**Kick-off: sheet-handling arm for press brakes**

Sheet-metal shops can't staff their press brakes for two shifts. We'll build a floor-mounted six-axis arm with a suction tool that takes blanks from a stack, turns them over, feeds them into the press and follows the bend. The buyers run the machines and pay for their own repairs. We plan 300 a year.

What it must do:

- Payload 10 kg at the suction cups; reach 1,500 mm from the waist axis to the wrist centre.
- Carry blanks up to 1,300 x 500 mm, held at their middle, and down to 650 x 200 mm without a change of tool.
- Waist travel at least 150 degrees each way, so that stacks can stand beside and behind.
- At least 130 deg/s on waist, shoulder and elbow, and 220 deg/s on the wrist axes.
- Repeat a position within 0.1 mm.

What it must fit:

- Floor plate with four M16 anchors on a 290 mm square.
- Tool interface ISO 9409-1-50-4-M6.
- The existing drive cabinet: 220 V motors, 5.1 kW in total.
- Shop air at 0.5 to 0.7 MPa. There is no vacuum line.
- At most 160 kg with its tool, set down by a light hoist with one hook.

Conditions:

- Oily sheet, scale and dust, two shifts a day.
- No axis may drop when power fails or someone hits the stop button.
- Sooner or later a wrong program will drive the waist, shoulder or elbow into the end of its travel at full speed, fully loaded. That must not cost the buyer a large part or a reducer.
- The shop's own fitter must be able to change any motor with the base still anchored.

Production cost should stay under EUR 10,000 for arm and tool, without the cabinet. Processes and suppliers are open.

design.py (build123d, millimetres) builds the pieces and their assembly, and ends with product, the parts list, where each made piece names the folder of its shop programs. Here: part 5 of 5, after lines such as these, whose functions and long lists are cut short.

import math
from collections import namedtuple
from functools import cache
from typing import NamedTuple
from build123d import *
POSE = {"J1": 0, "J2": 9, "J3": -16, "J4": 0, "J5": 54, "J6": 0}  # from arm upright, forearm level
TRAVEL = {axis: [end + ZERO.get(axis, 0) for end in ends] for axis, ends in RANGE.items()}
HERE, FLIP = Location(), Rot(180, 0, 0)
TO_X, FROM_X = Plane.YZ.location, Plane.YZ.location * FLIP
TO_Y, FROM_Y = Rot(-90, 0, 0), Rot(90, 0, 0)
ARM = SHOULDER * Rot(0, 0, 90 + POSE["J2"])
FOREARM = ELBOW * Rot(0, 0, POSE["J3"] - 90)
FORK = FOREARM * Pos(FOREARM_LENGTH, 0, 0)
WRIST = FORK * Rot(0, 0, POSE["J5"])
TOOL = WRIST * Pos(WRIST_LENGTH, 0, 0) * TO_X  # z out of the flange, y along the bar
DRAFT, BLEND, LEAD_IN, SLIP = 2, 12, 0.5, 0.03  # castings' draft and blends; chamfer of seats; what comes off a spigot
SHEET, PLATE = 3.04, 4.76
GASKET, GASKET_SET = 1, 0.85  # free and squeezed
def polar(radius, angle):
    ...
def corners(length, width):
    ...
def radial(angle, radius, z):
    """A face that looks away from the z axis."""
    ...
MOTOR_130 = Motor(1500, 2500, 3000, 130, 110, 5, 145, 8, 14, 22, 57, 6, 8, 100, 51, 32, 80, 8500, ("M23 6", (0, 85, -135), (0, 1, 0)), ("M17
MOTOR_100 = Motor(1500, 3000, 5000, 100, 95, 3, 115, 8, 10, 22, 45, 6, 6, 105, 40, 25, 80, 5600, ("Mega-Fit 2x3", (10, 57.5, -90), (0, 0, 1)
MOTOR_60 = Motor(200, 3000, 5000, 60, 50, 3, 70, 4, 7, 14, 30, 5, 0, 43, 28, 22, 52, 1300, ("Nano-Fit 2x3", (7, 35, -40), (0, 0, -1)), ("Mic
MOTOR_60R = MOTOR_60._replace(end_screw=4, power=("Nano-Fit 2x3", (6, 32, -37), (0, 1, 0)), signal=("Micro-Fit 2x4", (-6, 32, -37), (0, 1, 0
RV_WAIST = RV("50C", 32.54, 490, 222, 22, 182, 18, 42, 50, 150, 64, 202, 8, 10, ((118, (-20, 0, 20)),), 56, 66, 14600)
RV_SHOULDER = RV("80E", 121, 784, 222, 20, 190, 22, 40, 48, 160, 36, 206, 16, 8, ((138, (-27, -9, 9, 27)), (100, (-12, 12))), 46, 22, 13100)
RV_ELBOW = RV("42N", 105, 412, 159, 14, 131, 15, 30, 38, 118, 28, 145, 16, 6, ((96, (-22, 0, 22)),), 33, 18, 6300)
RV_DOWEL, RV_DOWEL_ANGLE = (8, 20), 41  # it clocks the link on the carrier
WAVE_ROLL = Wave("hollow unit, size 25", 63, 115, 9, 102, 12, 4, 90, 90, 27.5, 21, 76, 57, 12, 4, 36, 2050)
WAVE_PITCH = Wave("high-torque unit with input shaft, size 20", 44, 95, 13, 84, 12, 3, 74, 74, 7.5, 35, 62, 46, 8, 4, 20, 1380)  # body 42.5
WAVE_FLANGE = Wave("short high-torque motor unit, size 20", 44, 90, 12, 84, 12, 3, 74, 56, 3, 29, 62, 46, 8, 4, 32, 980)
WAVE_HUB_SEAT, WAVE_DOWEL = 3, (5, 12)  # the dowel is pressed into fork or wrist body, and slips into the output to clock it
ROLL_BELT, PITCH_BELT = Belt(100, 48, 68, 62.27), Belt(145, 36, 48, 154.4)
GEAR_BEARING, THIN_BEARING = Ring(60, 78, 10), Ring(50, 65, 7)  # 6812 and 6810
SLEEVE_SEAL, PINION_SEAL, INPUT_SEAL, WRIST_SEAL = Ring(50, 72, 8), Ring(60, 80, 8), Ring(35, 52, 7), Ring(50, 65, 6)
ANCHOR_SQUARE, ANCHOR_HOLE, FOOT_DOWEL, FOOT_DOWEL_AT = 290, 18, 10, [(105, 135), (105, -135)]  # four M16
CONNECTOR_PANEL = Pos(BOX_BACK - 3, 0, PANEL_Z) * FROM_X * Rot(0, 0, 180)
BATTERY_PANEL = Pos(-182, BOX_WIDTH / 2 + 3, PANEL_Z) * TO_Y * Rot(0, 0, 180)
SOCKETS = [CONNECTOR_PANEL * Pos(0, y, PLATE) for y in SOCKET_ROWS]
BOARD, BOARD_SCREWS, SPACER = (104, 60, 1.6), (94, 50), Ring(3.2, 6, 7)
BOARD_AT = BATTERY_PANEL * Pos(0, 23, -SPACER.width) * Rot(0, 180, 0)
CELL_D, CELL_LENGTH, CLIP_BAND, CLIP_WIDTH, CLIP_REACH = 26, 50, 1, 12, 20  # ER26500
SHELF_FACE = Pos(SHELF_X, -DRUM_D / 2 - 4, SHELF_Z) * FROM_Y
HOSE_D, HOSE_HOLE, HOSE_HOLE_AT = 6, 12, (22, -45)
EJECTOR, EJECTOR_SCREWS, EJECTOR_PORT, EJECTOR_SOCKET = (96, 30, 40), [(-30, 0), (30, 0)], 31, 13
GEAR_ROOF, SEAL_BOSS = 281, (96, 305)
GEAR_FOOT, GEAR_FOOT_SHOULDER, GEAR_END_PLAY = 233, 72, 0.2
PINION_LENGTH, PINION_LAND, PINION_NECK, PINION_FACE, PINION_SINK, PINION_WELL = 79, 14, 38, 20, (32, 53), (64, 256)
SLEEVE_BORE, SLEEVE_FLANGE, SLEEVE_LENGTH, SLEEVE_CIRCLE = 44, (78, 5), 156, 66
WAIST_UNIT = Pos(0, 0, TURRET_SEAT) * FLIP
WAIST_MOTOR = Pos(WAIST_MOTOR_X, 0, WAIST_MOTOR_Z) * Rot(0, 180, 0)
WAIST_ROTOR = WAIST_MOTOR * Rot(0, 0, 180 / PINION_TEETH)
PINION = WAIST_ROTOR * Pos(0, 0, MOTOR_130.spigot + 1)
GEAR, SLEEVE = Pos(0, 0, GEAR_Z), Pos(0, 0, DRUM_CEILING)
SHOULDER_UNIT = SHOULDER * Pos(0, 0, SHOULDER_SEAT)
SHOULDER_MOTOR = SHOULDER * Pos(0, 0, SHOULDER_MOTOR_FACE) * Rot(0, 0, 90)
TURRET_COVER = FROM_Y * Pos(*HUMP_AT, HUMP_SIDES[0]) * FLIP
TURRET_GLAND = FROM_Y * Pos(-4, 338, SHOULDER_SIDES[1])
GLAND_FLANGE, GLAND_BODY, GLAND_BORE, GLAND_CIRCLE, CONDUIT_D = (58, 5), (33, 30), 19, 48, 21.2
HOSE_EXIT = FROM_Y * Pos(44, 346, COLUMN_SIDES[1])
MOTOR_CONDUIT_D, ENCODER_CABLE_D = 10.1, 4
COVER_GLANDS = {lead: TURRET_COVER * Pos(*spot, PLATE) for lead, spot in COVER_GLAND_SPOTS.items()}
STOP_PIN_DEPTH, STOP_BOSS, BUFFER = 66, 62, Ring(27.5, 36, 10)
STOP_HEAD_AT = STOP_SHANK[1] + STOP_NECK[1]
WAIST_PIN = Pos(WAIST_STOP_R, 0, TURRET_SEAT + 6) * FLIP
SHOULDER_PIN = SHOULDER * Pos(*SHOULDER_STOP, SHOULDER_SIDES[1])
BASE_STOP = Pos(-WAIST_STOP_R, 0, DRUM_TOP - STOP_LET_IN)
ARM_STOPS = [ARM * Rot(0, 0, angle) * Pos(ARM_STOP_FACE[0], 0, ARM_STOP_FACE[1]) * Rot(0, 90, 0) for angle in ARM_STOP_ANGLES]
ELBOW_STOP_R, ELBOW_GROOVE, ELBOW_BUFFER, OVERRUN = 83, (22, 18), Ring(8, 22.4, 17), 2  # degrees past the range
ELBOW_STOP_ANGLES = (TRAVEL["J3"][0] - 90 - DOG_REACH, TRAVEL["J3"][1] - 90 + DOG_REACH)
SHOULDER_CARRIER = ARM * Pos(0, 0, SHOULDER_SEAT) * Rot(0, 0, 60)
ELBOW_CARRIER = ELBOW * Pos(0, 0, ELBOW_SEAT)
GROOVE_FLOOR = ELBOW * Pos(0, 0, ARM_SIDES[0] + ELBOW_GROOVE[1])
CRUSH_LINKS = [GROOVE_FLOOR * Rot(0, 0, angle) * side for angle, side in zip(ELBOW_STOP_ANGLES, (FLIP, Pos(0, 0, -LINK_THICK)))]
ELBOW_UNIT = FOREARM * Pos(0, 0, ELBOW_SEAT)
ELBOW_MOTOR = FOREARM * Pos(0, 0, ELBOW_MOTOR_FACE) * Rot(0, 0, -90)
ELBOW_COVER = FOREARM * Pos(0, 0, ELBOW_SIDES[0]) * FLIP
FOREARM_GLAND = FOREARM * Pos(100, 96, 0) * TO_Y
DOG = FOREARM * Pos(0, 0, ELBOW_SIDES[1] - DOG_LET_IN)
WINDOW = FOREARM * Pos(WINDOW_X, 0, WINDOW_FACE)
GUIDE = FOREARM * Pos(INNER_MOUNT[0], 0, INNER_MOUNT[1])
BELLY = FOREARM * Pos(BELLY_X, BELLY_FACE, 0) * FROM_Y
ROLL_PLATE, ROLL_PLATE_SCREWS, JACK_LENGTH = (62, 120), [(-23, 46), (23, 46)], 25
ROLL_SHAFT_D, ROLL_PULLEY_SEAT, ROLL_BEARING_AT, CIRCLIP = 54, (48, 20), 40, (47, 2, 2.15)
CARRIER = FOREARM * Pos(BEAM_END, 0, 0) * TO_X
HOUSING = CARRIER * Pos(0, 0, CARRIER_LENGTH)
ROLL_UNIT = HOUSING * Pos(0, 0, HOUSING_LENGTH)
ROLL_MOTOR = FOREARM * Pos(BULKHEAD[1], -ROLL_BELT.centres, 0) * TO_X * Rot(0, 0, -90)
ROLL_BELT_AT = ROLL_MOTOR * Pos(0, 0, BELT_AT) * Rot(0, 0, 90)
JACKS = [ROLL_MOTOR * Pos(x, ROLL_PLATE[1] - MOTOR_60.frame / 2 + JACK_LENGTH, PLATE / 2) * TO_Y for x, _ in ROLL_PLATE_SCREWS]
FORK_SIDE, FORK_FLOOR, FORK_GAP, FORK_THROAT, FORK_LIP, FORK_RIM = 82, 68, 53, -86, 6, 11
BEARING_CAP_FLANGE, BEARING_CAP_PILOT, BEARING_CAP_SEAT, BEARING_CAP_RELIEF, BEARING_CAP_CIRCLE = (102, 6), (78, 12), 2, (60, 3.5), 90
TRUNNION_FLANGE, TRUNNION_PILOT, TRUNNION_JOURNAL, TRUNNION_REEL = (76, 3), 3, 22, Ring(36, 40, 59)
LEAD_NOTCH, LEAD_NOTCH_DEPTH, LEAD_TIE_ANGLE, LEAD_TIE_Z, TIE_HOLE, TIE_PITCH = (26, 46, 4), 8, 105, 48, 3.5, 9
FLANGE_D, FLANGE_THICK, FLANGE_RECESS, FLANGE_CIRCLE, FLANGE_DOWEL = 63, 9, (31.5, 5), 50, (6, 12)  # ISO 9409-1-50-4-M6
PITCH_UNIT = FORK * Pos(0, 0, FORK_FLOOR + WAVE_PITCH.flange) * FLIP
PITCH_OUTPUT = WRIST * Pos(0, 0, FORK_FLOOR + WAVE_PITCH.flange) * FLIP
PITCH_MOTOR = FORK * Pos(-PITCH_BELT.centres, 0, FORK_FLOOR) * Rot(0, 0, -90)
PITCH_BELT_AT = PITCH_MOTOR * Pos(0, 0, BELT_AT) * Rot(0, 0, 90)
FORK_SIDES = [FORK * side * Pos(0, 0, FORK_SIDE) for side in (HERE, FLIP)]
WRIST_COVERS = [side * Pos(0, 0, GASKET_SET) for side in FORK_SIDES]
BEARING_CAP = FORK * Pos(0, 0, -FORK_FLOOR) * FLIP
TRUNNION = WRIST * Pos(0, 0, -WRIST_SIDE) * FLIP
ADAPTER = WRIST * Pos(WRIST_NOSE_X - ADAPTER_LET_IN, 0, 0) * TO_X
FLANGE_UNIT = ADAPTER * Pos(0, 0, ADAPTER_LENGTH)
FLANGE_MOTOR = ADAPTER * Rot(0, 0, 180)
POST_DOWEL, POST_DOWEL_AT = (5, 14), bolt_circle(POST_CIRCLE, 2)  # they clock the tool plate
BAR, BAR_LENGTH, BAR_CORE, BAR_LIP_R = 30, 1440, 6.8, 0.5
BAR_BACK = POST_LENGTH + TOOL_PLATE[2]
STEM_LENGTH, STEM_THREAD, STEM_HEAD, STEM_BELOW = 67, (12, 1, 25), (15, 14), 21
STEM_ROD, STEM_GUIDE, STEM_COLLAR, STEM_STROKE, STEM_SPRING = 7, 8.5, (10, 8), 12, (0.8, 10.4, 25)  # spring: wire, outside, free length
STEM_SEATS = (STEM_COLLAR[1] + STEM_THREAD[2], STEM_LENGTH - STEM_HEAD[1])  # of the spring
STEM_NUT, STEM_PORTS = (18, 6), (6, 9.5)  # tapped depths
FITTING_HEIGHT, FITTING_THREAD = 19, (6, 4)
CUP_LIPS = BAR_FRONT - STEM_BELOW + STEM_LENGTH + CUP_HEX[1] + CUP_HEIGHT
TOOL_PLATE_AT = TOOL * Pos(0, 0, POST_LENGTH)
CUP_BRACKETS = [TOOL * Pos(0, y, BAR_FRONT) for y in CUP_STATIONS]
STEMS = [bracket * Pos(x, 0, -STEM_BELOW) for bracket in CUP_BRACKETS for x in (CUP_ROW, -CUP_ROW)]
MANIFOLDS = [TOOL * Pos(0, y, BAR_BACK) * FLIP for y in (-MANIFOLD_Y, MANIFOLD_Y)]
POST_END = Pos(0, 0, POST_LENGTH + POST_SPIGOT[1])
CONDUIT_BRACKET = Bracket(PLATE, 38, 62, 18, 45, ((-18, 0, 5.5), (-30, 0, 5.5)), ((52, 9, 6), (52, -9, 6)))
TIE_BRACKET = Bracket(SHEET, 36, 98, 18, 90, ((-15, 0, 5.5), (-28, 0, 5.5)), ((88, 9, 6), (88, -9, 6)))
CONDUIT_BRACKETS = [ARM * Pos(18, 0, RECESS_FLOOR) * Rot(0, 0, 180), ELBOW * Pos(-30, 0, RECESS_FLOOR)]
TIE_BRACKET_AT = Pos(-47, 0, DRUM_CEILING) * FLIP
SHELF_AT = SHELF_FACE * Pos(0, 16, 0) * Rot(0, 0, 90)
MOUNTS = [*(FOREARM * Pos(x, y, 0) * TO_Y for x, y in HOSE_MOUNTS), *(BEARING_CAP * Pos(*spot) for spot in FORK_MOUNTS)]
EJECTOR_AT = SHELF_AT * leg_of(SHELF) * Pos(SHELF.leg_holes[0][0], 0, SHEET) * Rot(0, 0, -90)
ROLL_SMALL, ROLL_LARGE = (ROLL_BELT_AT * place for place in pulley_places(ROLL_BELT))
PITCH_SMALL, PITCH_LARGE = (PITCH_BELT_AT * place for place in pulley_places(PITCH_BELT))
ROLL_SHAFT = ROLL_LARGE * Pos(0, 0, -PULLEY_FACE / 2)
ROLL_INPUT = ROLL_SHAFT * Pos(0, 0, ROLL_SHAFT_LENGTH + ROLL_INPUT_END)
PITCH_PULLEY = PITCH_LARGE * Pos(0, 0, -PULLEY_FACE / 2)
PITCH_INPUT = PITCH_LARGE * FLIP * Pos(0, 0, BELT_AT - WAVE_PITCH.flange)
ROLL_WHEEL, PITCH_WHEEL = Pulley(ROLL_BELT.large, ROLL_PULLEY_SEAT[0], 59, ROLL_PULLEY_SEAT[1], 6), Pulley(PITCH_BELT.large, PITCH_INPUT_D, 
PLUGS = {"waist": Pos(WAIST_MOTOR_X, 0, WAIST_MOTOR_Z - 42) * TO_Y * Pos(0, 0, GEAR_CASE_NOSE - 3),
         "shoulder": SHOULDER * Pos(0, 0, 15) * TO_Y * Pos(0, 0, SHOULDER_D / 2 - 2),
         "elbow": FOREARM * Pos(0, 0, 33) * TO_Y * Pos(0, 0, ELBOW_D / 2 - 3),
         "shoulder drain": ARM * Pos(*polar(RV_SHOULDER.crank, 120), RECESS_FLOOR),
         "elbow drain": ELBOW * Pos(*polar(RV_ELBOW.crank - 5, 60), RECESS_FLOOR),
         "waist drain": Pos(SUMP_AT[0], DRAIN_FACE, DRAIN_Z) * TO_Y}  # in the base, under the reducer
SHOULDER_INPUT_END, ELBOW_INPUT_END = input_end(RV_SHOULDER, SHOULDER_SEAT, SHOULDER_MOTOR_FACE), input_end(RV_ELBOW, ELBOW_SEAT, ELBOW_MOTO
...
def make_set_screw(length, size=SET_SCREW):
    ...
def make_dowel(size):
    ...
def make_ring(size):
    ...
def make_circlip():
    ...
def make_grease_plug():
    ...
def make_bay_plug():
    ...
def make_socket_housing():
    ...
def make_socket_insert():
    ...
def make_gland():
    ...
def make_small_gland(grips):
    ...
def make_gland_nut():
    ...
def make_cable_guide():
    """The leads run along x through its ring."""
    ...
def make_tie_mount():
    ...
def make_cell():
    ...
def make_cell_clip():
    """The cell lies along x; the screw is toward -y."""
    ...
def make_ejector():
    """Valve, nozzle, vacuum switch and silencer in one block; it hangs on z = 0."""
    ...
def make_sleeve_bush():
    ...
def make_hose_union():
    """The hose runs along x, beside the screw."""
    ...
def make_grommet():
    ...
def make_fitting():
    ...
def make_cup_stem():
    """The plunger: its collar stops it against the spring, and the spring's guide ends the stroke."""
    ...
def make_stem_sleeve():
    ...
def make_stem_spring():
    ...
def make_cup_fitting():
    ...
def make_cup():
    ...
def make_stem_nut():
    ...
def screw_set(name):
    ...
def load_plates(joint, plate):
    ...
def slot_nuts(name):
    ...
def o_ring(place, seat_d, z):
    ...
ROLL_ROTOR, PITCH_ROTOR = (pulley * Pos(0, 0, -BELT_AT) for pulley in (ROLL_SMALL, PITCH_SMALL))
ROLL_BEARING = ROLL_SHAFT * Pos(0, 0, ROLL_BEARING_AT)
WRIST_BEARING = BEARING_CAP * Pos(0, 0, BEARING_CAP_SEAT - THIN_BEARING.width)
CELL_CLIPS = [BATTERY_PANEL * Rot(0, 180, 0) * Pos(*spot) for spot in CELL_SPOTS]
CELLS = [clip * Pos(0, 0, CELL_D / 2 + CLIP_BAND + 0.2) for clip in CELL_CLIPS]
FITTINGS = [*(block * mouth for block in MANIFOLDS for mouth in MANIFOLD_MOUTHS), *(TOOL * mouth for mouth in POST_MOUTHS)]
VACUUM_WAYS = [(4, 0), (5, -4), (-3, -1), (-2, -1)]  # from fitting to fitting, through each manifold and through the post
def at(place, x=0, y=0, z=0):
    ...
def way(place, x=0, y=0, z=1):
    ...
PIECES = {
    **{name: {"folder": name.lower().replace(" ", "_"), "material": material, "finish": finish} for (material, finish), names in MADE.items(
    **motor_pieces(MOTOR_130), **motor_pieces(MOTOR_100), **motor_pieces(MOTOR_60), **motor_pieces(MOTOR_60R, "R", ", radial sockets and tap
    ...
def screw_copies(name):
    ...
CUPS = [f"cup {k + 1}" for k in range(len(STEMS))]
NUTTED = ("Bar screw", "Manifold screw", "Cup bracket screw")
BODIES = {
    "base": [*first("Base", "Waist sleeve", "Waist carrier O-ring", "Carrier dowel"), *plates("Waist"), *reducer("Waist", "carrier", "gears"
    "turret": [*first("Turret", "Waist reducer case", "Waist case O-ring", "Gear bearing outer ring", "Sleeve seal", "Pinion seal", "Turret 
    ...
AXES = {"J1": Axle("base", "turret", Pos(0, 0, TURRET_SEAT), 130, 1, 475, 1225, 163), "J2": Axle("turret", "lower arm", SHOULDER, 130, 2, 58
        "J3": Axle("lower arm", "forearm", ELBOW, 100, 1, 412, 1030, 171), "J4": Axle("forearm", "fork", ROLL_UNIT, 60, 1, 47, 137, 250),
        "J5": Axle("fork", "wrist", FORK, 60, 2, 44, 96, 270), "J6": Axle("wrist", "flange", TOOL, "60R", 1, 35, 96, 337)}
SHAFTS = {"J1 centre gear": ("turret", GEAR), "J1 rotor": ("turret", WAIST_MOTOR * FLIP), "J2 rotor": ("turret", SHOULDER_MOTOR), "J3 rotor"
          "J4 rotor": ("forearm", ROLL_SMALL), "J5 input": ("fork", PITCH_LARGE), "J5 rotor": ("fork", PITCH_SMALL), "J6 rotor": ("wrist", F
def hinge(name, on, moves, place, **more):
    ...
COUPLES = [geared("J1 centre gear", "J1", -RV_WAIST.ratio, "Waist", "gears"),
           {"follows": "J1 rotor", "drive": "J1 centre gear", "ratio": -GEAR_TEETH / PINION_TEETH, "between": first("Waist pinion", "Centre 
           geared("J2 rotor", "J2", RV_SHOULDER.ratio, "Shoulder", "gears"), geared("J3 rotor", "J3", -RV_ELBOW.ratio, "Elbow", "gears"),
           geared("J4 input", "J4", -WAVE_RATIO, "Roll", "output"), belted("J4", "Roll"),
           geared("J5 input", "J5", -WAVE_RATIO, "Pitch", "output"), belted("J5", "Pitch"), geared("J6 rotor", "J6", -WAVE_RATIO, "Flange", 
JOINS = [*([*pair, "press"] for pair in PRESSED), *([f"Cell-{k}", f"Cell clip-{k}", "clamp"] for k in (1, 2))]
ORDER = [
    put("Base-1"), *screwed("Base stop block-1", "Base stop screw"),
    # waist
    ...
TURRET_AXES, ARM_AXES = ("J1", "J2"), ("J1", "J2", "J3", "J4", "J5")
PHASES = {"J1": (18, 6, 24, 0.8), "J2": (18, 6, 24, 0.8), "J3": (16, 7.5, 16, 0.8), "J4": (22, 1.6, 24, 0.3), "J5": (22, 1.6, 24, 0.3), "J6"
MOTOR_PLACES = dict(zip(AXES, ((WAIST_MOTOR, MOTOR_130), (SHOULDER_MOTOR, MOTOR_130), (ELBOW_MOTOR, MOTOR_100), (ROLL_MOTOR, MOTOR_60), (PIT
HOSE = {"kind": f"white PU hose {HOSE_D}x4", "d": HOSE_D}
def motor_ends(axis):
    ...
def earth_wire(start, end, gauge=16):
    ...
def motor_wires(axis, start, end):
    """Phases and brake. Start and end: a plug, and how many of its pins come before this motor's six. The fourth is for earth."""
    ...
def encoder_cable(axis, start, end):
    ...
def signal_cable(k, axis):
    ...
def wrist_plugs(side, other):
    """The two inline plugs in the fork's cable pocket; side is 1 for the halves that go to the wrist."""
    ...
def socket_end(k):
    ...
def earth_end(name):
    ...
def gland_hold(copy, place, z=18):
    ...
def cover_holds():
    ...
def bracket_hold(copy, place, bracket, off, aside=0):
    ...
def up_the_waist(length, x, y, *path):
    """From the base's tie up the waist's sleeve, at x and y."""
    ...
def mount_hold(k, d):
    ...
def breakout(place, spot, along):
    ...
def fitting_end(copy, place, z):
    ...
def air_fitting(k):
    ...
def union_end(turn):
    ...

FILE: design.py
def ejector_end(turn, height=EJECTOR_PORT):
    return fitting_end("Ejector-1", EJECTOR_AT * Pos(0, 0, height) * turn, EJECTOR[0] / 2 + 10)


def braided(*path):
    return {"via": list(path), "cover": "braid"}


def in_conduit(*path, bore=17):
    return {"via": list(path), "cover": f"conduit {bore}"}


def hose(name, start, end, *path):
    return {"name": name, "ends": {"a": start, "b": end}, "runs": [["a", *path, "b"]], "cables": [{**HOSE, "from": "a", "to": "b"}]}


BESIDE_CONDUIT = (PLATE / 2, -14.5)  # the hose on a conduit bracket: off its leg, and aside
ARM_EARTHS = {"earth": ("Earth screw", 41), "base earth": ("Base earth screw", 40), "arm earth": ("Arm earth screw", 39), "turret earth": ("Turret earth screw", 38), "forearm earth": ("Forearm earth screw", 37)}
ARM_HARNESS = {
    "name": "Arm", "after": "Ejector screw-1",
    "ends": {"power": socket_end(0), **{end: earth_end(screw) for end, (screw, _) in ARM_EARTHS.items()},
             **{f"{axis} board": {"board": "Battery board-1", "ref": axis, "keyed": "numbered sleeves"} for axis in AXES},
             **{name: end for axis in ARM_AXES for name, end in motor_ends(axis).items()},
             **wrist_plugs(-1, "Wrist"), "fork earth": earth_end("Fork earth screw"),
             "ejector": ejector_end(TO_X), "union": union_end(FROM_X)},
    "holds": {"board": breakout(HERE, (-182, 0, 118), (0, -1, -0.6)), "panel": breakout(HERE, (-215, 0, 64), (1, 0, -0.2)),
              "base tie": bracket_hold("Tie bracket-1", TIE_BRACKET_AT, TIE_BRACKET, -10),
              **cover_holds(), "turret gland": gland_hold("Conduit gland-1", TURRET_GLAND), "hose exit": gland_hold("Hose grommet-2", HOSE_EXIT, -4),
              "shoulder tie": bracket_hold("Conduit bracket-1", CONDUIT_BRACKETS[0], CONDUIT_BRACKET, PLATE + CONDUIT_D / 2),
              "elbow tie": bracket_hold("Conduit bracket-2", CONDUIT_BRACKETS[1], CONDUIT_BRACKET, PLATE + CONDUIT_D / 2),
              "shoulder hose tie": bracket_hold("Conduit bracket-1", CONDUIT_BRACKETS[0], CONDUIT_BRACKET, *BESIDE_CONDUIT),
              "elbow hose tie": bracket_hold("Conduit bracket-2", CONDUIT_BRACKETS[1], CONDUIT_BRACKET, *BESIDE_CONDUIT),
              "forearm gland": gland_hold("Conduit gland-2", FOREARM_GLAND), "beam": breakout(FOREARM, (250, -45, 0), (1, 0, 0)), "fork tie": mount_hold(2, 9)},
    "runs": [  # in the base
        ["power", 60, "panel"], ["earth", 85, "panel"], ["base earth", 185, [-90, 20, 135], "panel"], braided("panel", 220, [-70, 0, 28], "base tie"),
        *([f"{axis} board", length, "board"] for axis, length in zip(AXES, (90, 84, 78, 78, 84, 90))), braided("board", 280, [-170, -45, 70], [-75, -15, 28], "base tie"),
        ["ejector", 310, [75, -165, 80], at(SHELF_FACE, *HOSE_HOLE_AT, 12), at(SHELF_FACE, *HOSE_HOLE_AT, -22), [-20, -35, 35], "base tie"],
        # up the waist's sleeve, and to the two large motors
        up_the_waist(430, -10, 8, [-12, 25, 375], "J1 motor gland"), up_the_waist(438, -4, 12, [-4, 20, 395], "J1 encoder gland"),
        up_the_waist(470, 3, 12, [16, 18, 400], "J2 motor gland"), up_the_waist(420, 10, 8, [26, 22, 375], "J2 encoder gland"), up_the_waist(490, -10, 13, [-18, 12, 385], [-8, 60, 408], "turret earth"),
        in_conduit("J1 motor gland", 285, "J1 motor", bore=7), in_conduit("J2 motor gland", 185, "J2 motor", bore=7), ["J1 encoder gland", 305, "J1 encoder"], ["J2 encoder gland", 245, "J2 encoder"],
        # a loop in the column shares the waist's twist; then round the shoulder, through the lower arm and over the elbow
        up_the_waist(650, -4, -7, [8, -4, 395], [45, 0, 445], [72, 0, 410], [45, 5, 360], [8, -15, 340], [-4, -45, 338], "turret gland"),
        in_conduit("turret gland", 480, [22, -180, 300], [84, -215, 274], [147, -230, 283], [200, -230, 345], "shoulder tie"),
        ["arm earth", 118, "shoulder tie"], in_conduit("shoulder tie", 410, at(ARM, 100, 0, 146), at(ARM, 280, 0, 146), "elbow tie"), in_conduit("elbow tie", 480, [155, -215, 930], [195, -140, 1010], [255, -40, 1005], "forearm gland"),
        # the hose lies beside the conduit
        up_the_waist(560, 12, -4, [28, -22, 370], [55, -30, 415], [75, -30, 385], [50, -35, 350], "hose exit"),
        ["hose exit", 385, [60, -165, 320], [100, -200, 303], [150, -215, 312], [190, -215, 360], "shoulder hose tie"],
        ["shoulder hose tie", 440, at(ARM, 30, 20, 146), at(ARM, 110, 22, 142), at(ARM, 185, 0, 122), at(ARM, 270, -22, 142), at(ARM, 330, -20, 146), "elbow hose tie"],
        ["elbow hose tie", 545, [180, -215, 930], [230, -140, 990], [360, -25, 905], "union"],
        # along the forearm
        braided("forearm gland", 225, at(FOREARM, 98, 40, -4), at(FOREARM, 72, -8, -26), "J3 motor"), ["forearm gland", 210, at(FOREARM, 96, 45, -6), at(FOREARM, 72, 10, -28), "J3 encoder"],
        braided("forearm gland", 275, at(FOREARM, 104, 30, 12), at(FOREARM, 160, -40, 10), "beam"), ["beam", 192, "J4 motor"], ["beam", 192, "J4 encoder"],
        ["beam", 232, at(FOREARM, 320, -10, -30), at(FOREARM, 385, 28, -20), at(FOREARM, 420, 32, -14), "forearm earth"],
        # the wrist's leads twist over the whole forearm: along the roll axis, through the guide and the roll sleeve
        ["forearm gland", 870, at(FOREARM, 112, 40), at(FOREARM, 170), at(FOREARM, 380), at(FOREARM, 480), at(FORK, -235), at(FORK, -208, 0, -5), at(FORK, -196, -2, -25), at(FORK, -194, -10, -70), at(FORK, -170, -32, -85), "fork tie"],
        ["fork tie", 185, at(FORK, -112, -30, -88), at(FORK, -112, -12, -65), "J5 motor"], ["fork tie", 220, at(FORK, -108, -28, -100), at(FORK, -108, 4, -98), at(FORK, -116, 10, -60), "J5 encoder"],
        ["fork tie", 70, "fork earth"], ["fork tie", 82, "wrist power"], ["fork tie", 60, "wrist signal"]],
    "wires": [*(wire for k, axis in enumerate(ARM_AXES) for wire in motor_wires(axis, ("power", 6 * k), (f"{axis} motor", 0))),
              *(earth_wire(f"power.{6 * k + 4}", f"{axis} motor.4", min(PHASES[axis][0], 20)) for k, axis in enumerate(ARM_AXES)),
              *motor_wires("J6", ("power", 6 * len(ARM_AXES)), ("wrist power", 0)), earth_wire("power.34", "fork earth.1"), earth_wire("fork earth.1", "wrist power.4", 20),
              *(earth_wire(f"power.{pin}", f"{end}.1") for end, (_, pin) in ARM_EARTHS.items())],
    "cables": [*(encoder_cable(axis, (f"{axis} board", 0), (f"{axis} encoder", 0)) for axis in ARM_AXES),
               encoder_cable("J6", ("J6 board", 0), ("wrist signal", 0)), {**HOSE, "from": "ejector", "to": "union"}],
}
LEAD_TIE = TRUNNION * radial(LEAD_TIE_ANGLE, TRUNNION_REEL.d / 2 + 3.5, LEAD_TIE_Z)
CAPPED = {"after": "Bearing cap screw-1"}
WRIST_HARNESS = {
    "name": "Wrist", "after": "Tool flange screw-1",
    "ends": {**{name: {**end, **CAPPED} for name, end in wrist_plugs(1, "Arm").items()}, **motor_ends("J6")},
    "holds": {"plug tie": {**mount_hold(3, 6), **CAPPED}, "wrist tie": {"tie": "Trunnion-1", "at": at(LEAD_TIE), "along": way(LEAD_TIE, 1, 0, 0), **CAPPED}},
    "runs": [["wrist power", 48, "plug tie"], ["wrist signal", 59, "plug tie"],
             # round the trunnion's reel, like a clock's spring
             ["plug tie", 350, *(at(FORK, *polar(39 - 1.5 * k, 90 - 55 * k), -81 - 2 * k) for k in range(9)), "wrist tie"],
             ["wrist tie", 99, at(WRIST, -19, -3, -94), "J6 motor"], ["wrist tie", 101, at(WRIST, -20, 0, -96), at(WRIST, -8, 12, -84), "J6 encoder"]],
    "wires": [*motor_wires("J6", ("wrist power", 0), ("J6 motor", 0)), earth_wire("wrist power.4", "J6 motor.4", 20)],
    "cables": [encoder_cable("J6", ("wrist signal", 0), ("J6 encoder", 0))],
}
SIGNAL_HARNESS = {
    "name": "Signal", "after": "@turret cover", "ends": {"socket": socket_end(1), "board": {"board": "Battery board-1", "ref": "J7"}},
    "runs": [["socket", 190, "board"]],
    "wires": [["SCREEN", "socket.41", "board.31", "AWG22 white"]],
    "cables": [signal_cable(k, axis) for k, axis in enumerate(AXES)],
}
# The loop under the wrist gives the length that winds round the tool post.
WRIST_HOSE = {**hose("Wrist hose", union_end(TO_X), air_fitting(-1), 164, "tie", 960, [760, -85, 760], [800, -110, 570], [943, -125, 610], [1040, -135, 750]), "holds": {"tie": mount_hold(1, HOSE_D)}}


def cell_lead(k, turn):
    place = CELLS[k - 1] * turn
    return {"name": f"Cell lead {k}", "after": "Cell clip screw-1", "runs": [["cell", 75, "board"]],
            "ends": {"cell": {"on": f"Cell-{k}", "by": "lead", "at": at(place, z=CELL_LENGTH / 2), "out": way(place)}, "board": {"board": "Battery board-1", "ref": f"J{7 + k}", "keyed": "either cell may take either header"}},
            "wires": [[f"CELL{k}", "cell.1", "board.1", "AWG24 red", 0.02], ["GND", "cell.2", "board.2", "AWG24 black", 0.02]]}


CUP_HOSES = [(4, 450), (3, 540), (1, 280), (2, 280), (8, 280), (7, 280), (5, 450), (6, 540)]  # for each stem: the manifold's fitting, length
EJECTOR_LEAD = {"name": "Ejector lead", "runs": [["valve", 250, "cabinet"]], "cables": [{"kind": "5x0.34 grey cable", "d": 5.2, "from": "valve", "to": "cabinet", "amps": 0.2}],
                "ends": {"valve": {**ejector_end(FROM_X, EJECTOR_SOCKET), "by": "M12 5"}, "cabinet": {"by": "open", "at": [-310, -150, 12], "out": [1, 0, 0]}}}
HARNESSES = [ARM_HARNESS, WRIST_HARNESS, SIGNAL_HARNESS, WRIST_HOSE, cell_lead(1, FROM_X), cell_lead(2, TO_X), EJECTOR_LEAD,
             hose("Air supply", ejector_end(FROM_X), {"by": "open", "at": [-310, -185, 12], "out": [1, 0, 0]}, 270),
             hose("Far manifold hose", air_fitting(-3), air_fitting(0), 111), hose("Near manifold hose", air_fitting(-2), air_fitting(-4), 111),
             *(hose(f"Cup hose {k + 1}", air_fitting(port), fitting_end(f"Cup valve-{k + 1}", STEMS[k] * FLIP, FITTING_HEIGHT), length) for k, (port, length) in enumerate(CUP_HOSES))]

if __name__ == "__main__":
    stop_block, wrist_cover, gasket, conduit_bracket = make_stop_block(), make_wrist_cover(), make_cover_gasket(), make_conduit_bracket()
    cup_bracket, manifold, spacer, buffer = make_cup_bracket(), make_manifold(), make_ring(SPACER), make_ring(BUFFER)
    large_motors, belt_motors = (WAIST_MOTOR, SHOULDER_MOTOR), (ROLL_MOTOR, PITCH_MOTOR)
    assembly = Compound(children=[
        HERE * make_base(),  # Base-1
        SLEEVE * make_waist_sleeve(),  # Waist sleeve-1
        SLEEVE * Pos(0, 0, SLEEVE_LENGTH) * make_sleeve_bush(),  # Sleeve bush-1
        o_ring(SLEEVE, SLEEVE_SEAL.bore, SLEEVE_CORD_Z),  # Sleeve O-ring-1
        TIE_BRACKET_AT * make_tie_bracket(),  # Tie bracket-1
        CONNECTOR_PANEL * make_connector_plate(),  # Connector plate-1
        *[place * make_socket_housing() for place in SOCKETS],  # Socket housing
        *[place * make_socket_insert() for place in SOCKETS],  # Socket insert
        BATTERY_PANEL * make_battery_cover(),  # Battery cover-1
        BOARD_AT * make_battery_board(),  # Battery board-1
        *[BOARD_AT * Pos(x, y, -SPACER.width) * spacer for x, y in corners(*BOARD_SCREWS)],  # Board spacer
        *[place * make_cell_clip() for place in CELL_CLIPS],  # Cell clip
        *[place * TO_X * make_cell() for place in CELLS],  # Cell
        SHELF_AT * make_ejector_shelf(),  # Ejector shelf-1
        EJECTOR_AT * make_ejector(),  # Ejector-1
        *[place * make_grommet() for place in (SHELF_FACE * Pos(*HOSE_HOLE_AT), HOSE_EXIT)],  # Hose grommet
        BASE_STOP * make_base_stop_block(),  # Base stop block-1
        *[place * stop_block for place in ARM_STOPS],  # Stop block
        HERE * make_turret(),  # Turret-1
        WAIST_UNIT * make_rv_case(RV_WAIST),  # Waist reducer case-1
        WAIST_UNIT * make_waist_carrier(),  # Waist reducer carrier-1
        WAIST_UNIT * make_rv_gears(RV_WAIST),  # Waist reducer gears-1
        GEAR * make_centre_pinion(),  # Waist reducer input-1
        Pos(0, 0, GEAR_FOOT) * make_inner_ring(GEAR_BEARING),  # Waist reducer bearing inner ring-1
        Pos(0, 0, GEAR_FOOT) * make_outer_ring(GEAR_BEARING),  # Waist reducer bearing outer ring-1
        o_ring(WAIST_UNIT, *rv_cords(RV_WAIST)[0]),  # Waist case O-ring-1
        o_ring(WAIST_UNIT, *rv_cords(RV_WAIST)[1]),  # Waist carrier O-ring-1
        GEAR * make_centre_gear(),  # Centre gear-1
        Pos(0, 0, GEAR_ROOF) * make_inner_ring(GEAR_BEARING),  # Gear bearing inner ring-1
        Pos(0, 0, GEAR_ROOF) * make_outer_ring(GEAR_BEARING),  # Gear bearing outer ring-1
        Pos(0, 0, GEAR_ROOF + GEAR_BEARING.width + 1 + SLEEVE_SEAL.width) * FLIP * make_lip_seal(SLEEVE_SEAL),  # Sleeve seal-1
        PINION * make_waist_pinion(),  # Waist pinion-1
        PINION * Pos(0, 0, PINION_SINK[1]) * make_ring(WASHER),  # Pinion washer-1
        WAIST_MOTOR * Pos(0, 0, 7) * make_lip_seal(PINION_SEAL),  # Pinion seal-1
        *[place * make_motor_frame(MOTOR_130) for place in large_motors],  # Motor 130 frame
        *[place * make_motor_stator(MOTOR_130) for place in large_motors],  # Motor 130 stator
        *[place * make_motor_brake(MOTOR_130) for place in large_motors],  # Motor 130 brake
        *[place * make_motor_encoder(MOTOR_130) for place in large_motors],  # Motor 130 encoder
        *[place * make_motor_rotor(MOTOR_130) for place in (WAIST_ROTOR, SHOULDER_MOTOR)],  # Motor 130 rotor
        *[place * Pos(0, 0, -STOP_PIN_DEPTH) * make_stop_pin() for place in (WAIST_PIN, SHOULDER_PIN)],  # Stop pin
        *[place * Pos(0, 0, STOP_HEAD_AT - STOP_PIN_DEPTH) * buffer for place in (WAIST_PIN, SHOULDER_PIN)],  # Stop buffer
        TURRET_COVER * make_turret_cover(),  # Turret cover-1
        *[place * make_gland() for place in (TURRET_GLAND, FOREARM_GLAND)],  # Conduit gland
        *[COVER_GLANDS[f"{axis} encoder"] * make_small_gland(ENCODER_CABLE_D) for axis in TURRET_AXES],  # Cover gland
        *[COVER_GLANDS[f"{axis} motor"] * make_small_gland(MOTOR_CONDUIT_D) for axis in TURRET_AXES],  # Motor conduit gland
        *[place * Pos(0, 0, -PLATE) * FLIP * make_gland_nut() for place in COVER_GLANDS.values()],  # Gland nut
        *[place * make_grease_plug() for place in PLUGS.values()],  # Grease plug
        SHOULDER_UNIT * make_rv_case(RV_SHOULDER),  # Shoulder reducer case-1
        SHOULDER_CARRIER * make_rv_carrier(RV_SHOULDER),  # Shoulder reducer carrier-1
        SHOULDER_CARRIER * make_rv_gears(RV_SHOULDER),  # Shoulder reducer gears-1
        SHOULDER_MOTOR * make_input_gear(RV_SHOULDER, MOTOR_130, INPUT_SEAL, SHOULDER_INPUT_END),  # Shoulder reducer input-1
        SHOULDER_MOTOR * Pos(0, 0, SHOULDER_INPUT_END) * make_ring(SHOULDER_WASHER),  # Shoulder input washer-1
        o_ring(SHOULDER_UNIT, *rv_cords(RV_SHOULDER)[0]),  # Shoulder case O-ring-1
        o_ring(SHOULDER_UNIT, *rv_cords(RV_SHOULDER)[1]),  # Shoulder carrier O-ring-1
        SHOULDER_MOTOR * Pos(0, 0, 10) * make_lip_seal(INPUT_SEAL),  # Input seal-1
        ARM * make_lower_arm(),  # Lower arm-1
        *[place * conduit_bracket for place in CONDUIT_BRACKETS],  # Conduit bracket
        FOREARM * make_forearm(),  # Forearm-1
        ELBOW_UNIT * make_rv_case(RV_ELBOW),  # Elbow reducer case-1
        ELBOW_CARRIER * make_rv_carrier(RV_ELBOW),  # Elbow reducer carrier-1
        ELBOW_CARRIER * make_rv_gears(RV_ELBOW),  # Elbow reducer gears-1
        ELBOW_MOTOR * make_input_gear(RV_ELBOW, MOTOR_100, INPUT_SEAL, ELBOW_INPUT_END),  # Elbow reducer input-1
        ELBOW_MOTOR * Pos(0, 0, ELBOW_INPUT_END) * make_ring(ELBOW_WASHER),  # Elbow input washer-1
        o_ring(ELBOW_UNIT, *rv_cords(RV_ELBOW)[0]),  # Elbow case O-ring-1
        o_ring(ELBOW_UNIT, *rv_cords(RV_ELBOW)[1]),  # Elbow carrier O-ring-1
        ELBOW_MOTOR * Pos(0, 0, 7) * make_lip_seal(INPUT_SEAL),  # Input seal-2
        ELBOW_MOTOR * make_motor_frame(MOTOR_100),  # Motor 100 frame-1
        ELBOW_MOTOR * make_motor_stator(MOTOR_100),  # Motor 100 stator-1
        ELBOW_MOTOR * make_motor_brake(MOTOR_100),  # Motor 100 brake-1
        ELBOW_MOTOR * make_motor_encoder(MOTOR_100),  # Motor 100 encoder-1
        ELBOW_MOTOR * make_motor_rotor(MOTOR_100),  # Motor 100 rotor-1
        DOG * make_stop_dog(),  # Stop dog-1

        *[GROOVE_FLOOR * Pos(*polar(ELBOW_STOP_R, angle), -ELBOW_BUFFER.width) * make_ring(ELBOW_BUFFER) for angle in ELBOW_STOP_ANGLES],  # Elbow buffer
        *[place * make_crush_link() for place in CRUSH_LINKS],  # Crush link
        ELBOW_COVER * make_elbow_cover(),  # Elbow cover-1
        WINDOW * make_window_cover(),  # Window cover-1
        BELLY * make_belly_cover(),  # Belly cover-1
        MOUNTS[0] * make_hose_union(),  # Hose union-1
        *[place * make_tie_mount() for place in MOUNTS[1:]],  # Tie mount
        GUIDE * make_cable_guide(),  # Cable guide-1
        *[place * make_motor_frame(MOTOR_60) for place in belt_motors],  # Motor 60 frame
        *[place * make_motor_stator(MOTOR_60) for place in belt_motors],  # Motor 60 stator
        *[place * make_motor_brake(MOTOR_60) for place in belt_motors],  # Motor 60 brake
        *[place * make_motor_encoder(MOTOR_60) for place in belt_motors],  # Motor 60 encoder
        *[place * make_motor_rotor(MOTOR_60) for place in (ROLL_ROTOR, PITCH_ROTOR)],  # Motor 60 rotor
        *[place * MOTOR_PULLEY_SCREW * make_set_screw(5) for place in (ROLL_SMALL, PITCH_SMALL)],  # Motor pulley set screw
        ROLL_MOTOR * make_roll_motor_plate(),  # Roll motor plate-1
        *[place * make_set_screw(JACK_LENGTH) for place in JACKS],  # Jack screw
        ROLL_SMALL * make_motor_pulley(ROLL_BELT.small),  # Roll motor pulley-1
        ROLL_BELT_AT * make_belt(ROLL_BELT),  # Roll belt-1
        ROLL_SHAFT * make_roll_pulley(),  # Roll pulley-1
        *[ROLL_SHAFT * place * make_set_screw(ROLL_WHEEL.screw_length) for place in set_screw_places(ROLL_WHEEL)],  # Roll pulley set screw
        ROLL_SHAFT * make_roll_shaft(),  # Roll shaft-1
        ROLL_BEARING * Pos(0, 0, -CIRCLIP[1] - 0.1) * make_circlip(),  # Circlip-1
        *[place * make_inner_ring(THIN_BEARING) for place in (ROLL_BEARING, WRIST_BEARING)],  # Thin bearing inner ring
        *[place * make_outer_ring(THIN_BEARING) for place in (ROLL_BEARING, WRIST_BEARING)],  # Thin bearing outer ring
        CARRIER * make_bearing_carrier(),  # Bearing carrier-1
        HOUSING * make_roll_housing(),  # Roll housing-1
        ROLL_UNIT * make_wave_housing(WAVE_ROLL),  # Roll reducer housing-1
        ROLL_UNIT * make_wave_output(WAVE_ROLL),  # Roll reducer output-1
        ROLL_INPUT * make_roll_input(),  # Roll reducer input-1
        ROLL_UNIT * Pos(0, 0, WAVE_ROLL.out) * make_roll_sleeve(),  # Roll sleeve-1
        FORK * make_wrist_fork(),  # Wrist fork-1
        FORK * Pos(FORK_THROAT, 0, 0) * TO_X * make_bay_plug(),  # Bay plug-1
        *[side * Pos(0, 0, (GASKET_SET - GASKET) / 2) * gasket for side in FORK_SIDES],  # Cover gasket
        *[place * wrist_cover for place in WRIST_COVERS],  # Wrist cover
        PITCH_MOTOR * make_pitch_motor_plate(),  # Pitch motor plate-1
        PITCH_SMALL * make_motor_pulley(PITCH_BELT.small),  # Pitch motor pulley-1
        PITCH_BELT_AT * make_belt(PITCH_BELT),  # Pitch belt-1
        PITCH_PULLEY * make_pitch_pulley(),  # Pitch pulley-1
        *[PITCH_PULLEY * place * make_set_screw(PITCH_WHEEL.screw_length) for place in set_screw_places(PITCH_WHEEL)],  # Pitch pulley set screw
        PITCH_UNIT * make_wave_housing(WAVE_PITCH),  # Pitch reducer housing-1
        PITCH_OUTPUT * make_wave_output(WAVE_PITCH),  # Pitch reducer output-1
        PITCH_INPUT * make_pitch_input(),  # Pitch reducer input-1
        TRUNNION * make_trunnion(),  # Trunnion-1
        WRIST * make_wrist_body(),  # Wrist body-1
        BEARING_CAP * make_bearing_cap(),  # Bearing cap-1
        BEARING_CAP * Pos(0, 0, LEAD_IN - BEARING_CAP_PILOT[1]) * make_lip_seal(WRIST_SEAL),  # Wrist seal-1
        CAP * make_motor_cap(),  # Motor cap-1
        ADAPTER * make_motor_adapter(),  # Motor adapter-1
        FLANGE_MOTOR * make_motor_frame(MOTOR_60R),  # Motor 60R frame-1
        FLANGE_MOTOR * make_motor_stator(MOTOR_60R),  # Motor 60R stator-1
        FLANGE_MOTOR * make_motor_brake(MOTOR_60R),  # Motor 60R brake-1
        FLANGE_MOTOR * make_motor_encoder(MOTOR_60R),  # Motor 60R encoder-1
        FLANGE_MOTOR * make_motor_rotor(MOTOR_60R),  # Motor 60R rotor-1
        FLANGE_UNIT * make_wave_housing(WAVE_FLANGE),  # Flange reducer housing-1
        FLANGE_UNIT * make_wave_output(WAVE_FLANGE),  # Flange reducer output-1
        FLANGE_MOTOR * make_flange_input(),  # Flange reducer input-1
        TOOL * make_tool_flange(),  # Tool flange-1
        TOOL * Pos(*FLANGE_DOWEL_AT[0], -FLANGE_DOWEL[1] / 2) * make_dowel(FLANGE_DOWEL),  # Flange dowel-1
        TOOL * make_tool_post(),  # Tool post-1
        TOOL * POST_END * make_set_screw(6, 6),  # Post plug-1
        *[TOOL_PLATE_AT * Pos(*spot, -POST_DOWEL[1] / 2) * make_dowel(POST_DOWEL) for spot in POST_DOWEL_AT],  # Post dowel
        TOOL_PLATE_AT * make_tool_plate(),  # Tool plate-1
        TOOL * Pos(0, 0, BAR_BACK + BAR / 2) * TO_Y * make_tool_bar(),  # Tool bar-1
        *[place * cup_bracket for place in CUP_BRACKETS],  # Cup bracket
        *[stem * make_cup_stem() for stem in STEMS],  # Cup stem
        *[stem * make_stem_sleeve() for stem in STEMS],  # Stem sleeve
        *[stem * Pos(0, 0, STEM_SEATS[0]) * make_stem_spring() for stem in STEMS],  # Stem spring
        *[stem * FLIP * make_fitting() for stem in STEMS],  # Cup valve
        *[stem * Pos(0, 0, z) * make_stem_nut() for z in (STEM_BELOW + PLATE, STEM_BELOW - STEM_NUT[1]) for stem in STEMS],  # Stem nut
        *[stem * Pos(0, 0, STEM_LENGTH) * FLIP * make_cup_fitting() for stem in STEMS],  # Cup fitting
        *[stem * Pos(0, 0, STEM_LENGTH) * FLIP * make_cup() for stem in STEMS],  # Suction cup
        *[place * manifold for place in MANIFOLDS],  # Manifold
        *[place * make_fitting() for place in FITTINGS],  # Air fitting
        *[nut for name in NUTTED for nut in slot_nuts(name)],  # Slot nut
        *load_plates("Waist", make_waist_load_plate()),  # Waist load plate
        *load_plates("Shoulder", make_shoulder_load_plate()),  # Shoulder load plate
        *load_plates("Elbow", make_elbow_load_plate()),  # Elbow load plate
        *[place * Pos(*dowel_spot(unit), unit.out - RV_DOWEL[1] / 2) * make_dowel(RV_DOWEL) for unit, place in CARRIERS.values()],  # Carrier dowel
        SCREWS["Fork screw"].face * Pos(0, 0, -SHEET) * make_roll_load_ring(),  # Roll load ring-1
        SCREWS["Wrist screw"].face * Pos(0, 0, -SHEET) * make_pitch_load_ring(),  # Pitch load ring-1
        *[place * Pos(*output_dowel_spot(unit), unit.out - WAVE_DOWEL[1] / 2) * make_dowel(WAVE_DOWEL) for unit, place in OUTPUTS.values()],  # Output dowel
        *screw_set("Waist carrier screw"),  # Waist carrier screw
        *screw_set("Sleeve screw"),  # Sleeve screw
        *screw_set("Tie bracket screw"),  # Tie bracket screw
        *screw_set("Base stop screw"),  # Base stop screw
        *screw_set("Connector plate screw"),  # Connector plate screw
        *screw_set("Battery cover screw"),  # Battery cover screw
        *screw_set("Socket screw"),  # Socket screw
        *screw_set("Earth screw"),  # Earth screw
        *screw_set("Base earth screw"),  # Base earth screw
        *screw_set("Arm earth screw"),  # Arm earth screw
        *screw_set("Turret earth screw"),  # Turret earth screw
        *screw_set("Forearm earth screw"),  # Forearm earth screw
        *screw_set("Fork earth screw"),  # Fork earth screw
        *screw_set("Floor earth screw"),  # Floor earth screw
        *screw_set("Board screw"),  # Board screw
        *screw_set("Cell clip screw"),  # Cell clip screw
        *screw_set("Shelf screw"),  # Shelf screw
        *screw_set("Ejector screw"),  # Ejector screw
        *screw_set("Waist case screw"),  # Waist case screw
        *screw_set("Centre gear screw"),  # Centre gear screw
        *screw_set("Pinion screw"),  # Pinion screw
        *screw_set("Waist motor screw"),  # Waist motor screw
        *screw_set("Shoulder case screw"),  # Shoulder case screw
        *screw_set("Shoulder motor screw"),  # Shoulder motor screw
        *screw_set("Shoulder input screw"),  # Shoulder input screw
        *screw_set("Turret cover screw"),  # Turret cover screw
        *screw_set("Turret gland screw"),  # Turret gland screw
        *screw_set("Shoulder carrier screw"),  # Shoulder carrier screw
        *screw_set("Elbow carrier screw"),  # Elbow carrier screw
        *screw_set("Front stop screw"),  # Front stop screw
        *screw_set("Rear stop screw"),  # Rear stop screw
        *screw_set("Crush link screw"),  # Crush link screw
        *screw_set("Pad screw"),  # Pad screw
        *screw_set("Shoulder bracket screw"),  # Shoulder bracket screw
        *screw_set("Elbow bracket screw"),  # Elbow bracket screw
        *screw_set("Elbow case screw"),  # Elbow case screw
        *screw_set("Dog screw"),  # Dog screw
        *screw_set("Elbow motor screw"),  # Elbow motor screw
        *screw_set("Elbow input screw"),  # Elbow input screw
        *screw_set("Elbow cover screw"),  # Elbow cover screw
        *screw_set("Forearm gland screw"),  # Forearm gland screw
        *screw_set("Window screw"),  # Window screw
        *screw_set("Belly screw"),  # Belly screw
        *screw_set("Roll motor screw"),  # Roll motor screw
        *screw_set("Roll plate screw"),  # Roll plate screw
        *screw_set("Roll housing screw"),  # Roll housing screw
        *screw_set("Roll case screw"),  # Roll case screw
        *screw_set("Roll shaft screw"),  # Roll shaft screw
        *screw_set("Rear mount screw"),  # Rear mount screw
        *screw_set("Front mount screw"),  # Front mount screw
        *screw_set("Inner mount screw"),  # Inner mount screw
        *screw_set("Fork mount screw"),  # Fork mount screw
        *screw_set("Fork screw"),  # Fork screw
        *screw_set("Pitch case screw"),  # Pitch case screw
        *screw_set("Pitch motor screw"),  # Pitch motor screw
        *screw_set("Pitch plate screw"),  # Pitch plate screw
        *screw_set("Trunnion screw"),  # Trunnion screw
        *screw_set("Bearing cap screw"),  # Bearing cap screw
        *screw_set("Belt cover screw"),  # Belt cover screw
        *screw_set("Cable cover screw"),  # Cable cover screw
        *screw_set("Wrist screw"),  # Wrist screw
        *screw_set("Flange motor screw"),  # Flange motor screw
        *screw_set("Flange case screw"),  # Flange case screw
        *screw_set("Flange corner screw"),  # Flange corner screw
        *screw_set("Flange input screw"),  # Flange input screw
        *screw_set("Cap screw"),  # Cap screw
        *screw_set("Tool flange screw"),  # Tool flange screw
        *screw_set("Post screw"),  # Post screw
        *screw_set("Tool plate screw"),  # Tool plate screw
        *screw_set("Bar screw"),  # Bar screw
        *screw_set("Manifold screw"),  # Manifold screw
        *screw_set("Cup bracket screw"),  # Cup bracket screw
    ])

    product = {
        "name": "Six-axis press brake bending arm",
        "yearly": 300,
        "pieces": PIECES,
        "bodies": {body: names + [copy for name, screws in SCREWS.items() if screws.body == body for copy in screw_copies(name)] for body, names in BODIES.items()},
        "joins": JOINS,
        "joints": [*(hinge(name, axle.on, axle.moves, axle.place, range=[end - POSE[name] for end in TRAVEL[name]]) for name, axle in AXES.items()),
                   *(hinge(name, on, name, place) for name, (on, place) in SHAFTS.items()),
                   *({"name": cup, "type": "slide", "on": "flange", "moves": cup, "at": at(stem, z=STEM_BELOW), "axis": way(stem), "range": [-STEM_STROKE, 0]} for cup, stem in zip(CUPS, STEMS))],
        "stops": [{"joint": cup, "at": end, "between": [f"Cup stem-{k}", f"Stem sleeve-{k}"]} for k, cup in enumerate(CUPS, 1) for end in (-STEM_STROKE, 0)],
        "springs": [{"copy": f"Stem spring-{k}", "from": ["flange", at(stem, z=STEM_SEATS[0])], "to": [cup, at(stem, z=STEM_SEATS[1])]} for k, (cup, stem) in enumerate(zip(CUPS, STEMS), 1)],
        "couples": COUPLES,
        "drives": [{"joint": name, "by": [f"Motor {axle.frame} {part}-{axle.copy}" for part in ("stator", "rotor")], "rated": axle.rated, "peak": axle.peak, "speed": axle.speed, "brake": True} for name, axle in AXES.items()],
        "tools": [{"on": "Tool bar-1", "at": at(TOOL, z=CUP_LIPS), "payload_kg": 10}],
        "harnesses": HARNESSES,
        "order": ORDER,
        "show": [{"move": {"J1": -90, "J2": -30, "J3": 5, "J4": 0, "J5": -112, "J6": 0}, "seconds": 1.6},
                 {"move": {"J1": -90, "J2": -42, "J3": 12, "J5": -107}, "seconds": 0.6},
                 {"move": {"J1": -60, "J2": 5, "J3": 25, "J4": 0, "J5": -54, "J6": 90}, "seconds": 1.2},
                 {"move": {"J1": 0, "J2": 0, "J3": 0, "J4": 180, "J5": -151, "J6": 0}, "seconds": 1.4},
                 {"move": {"J2": -22, "J3": 22}, "seconds": 0.6},
                 {"move": {"J2": -30, "J3": 42, "J5": -105}, "seconds": 0.9},
                 {"move": {"J2": 0, "J3": 0, "J4": 0, "J5": 0}, "seconds": 1.3}],
        "stands": False,
        "mounted": ["Base-1"],
        # 130 kg for the arm, and an estimate of 4 kg for the bar with its cups. The volts are the motors'; the cabinet takes 380 V in three phases
        "spec": {"grams": 134000, "volts": 220, "watts": sum(size.watts for _, size in MOTOR_PLACES.values()), "mates": [["Tool flange-1", f"PCD {FLANGE_CIRCLE}"], ["Base-1", f"holes {ANCHOR_SQUARE}"]],
                 "loads": [{"on": "Tool bar-1", "newtons": 100, "way": [0, 0, -1], "at": at(TOOL, z=CUP_LIPS)}],
                 "flows": [{"of": "air", "bar": 0.8, "in": at(FITTINGS[inlet], z=FITTING_HEIGHT - 2), "out": at(FITTINGS[outlet], z=FITTING_HEIGHT - 2), "bore": 2.5} for inlet, outlet in VACUUM_WAYS]},
    }
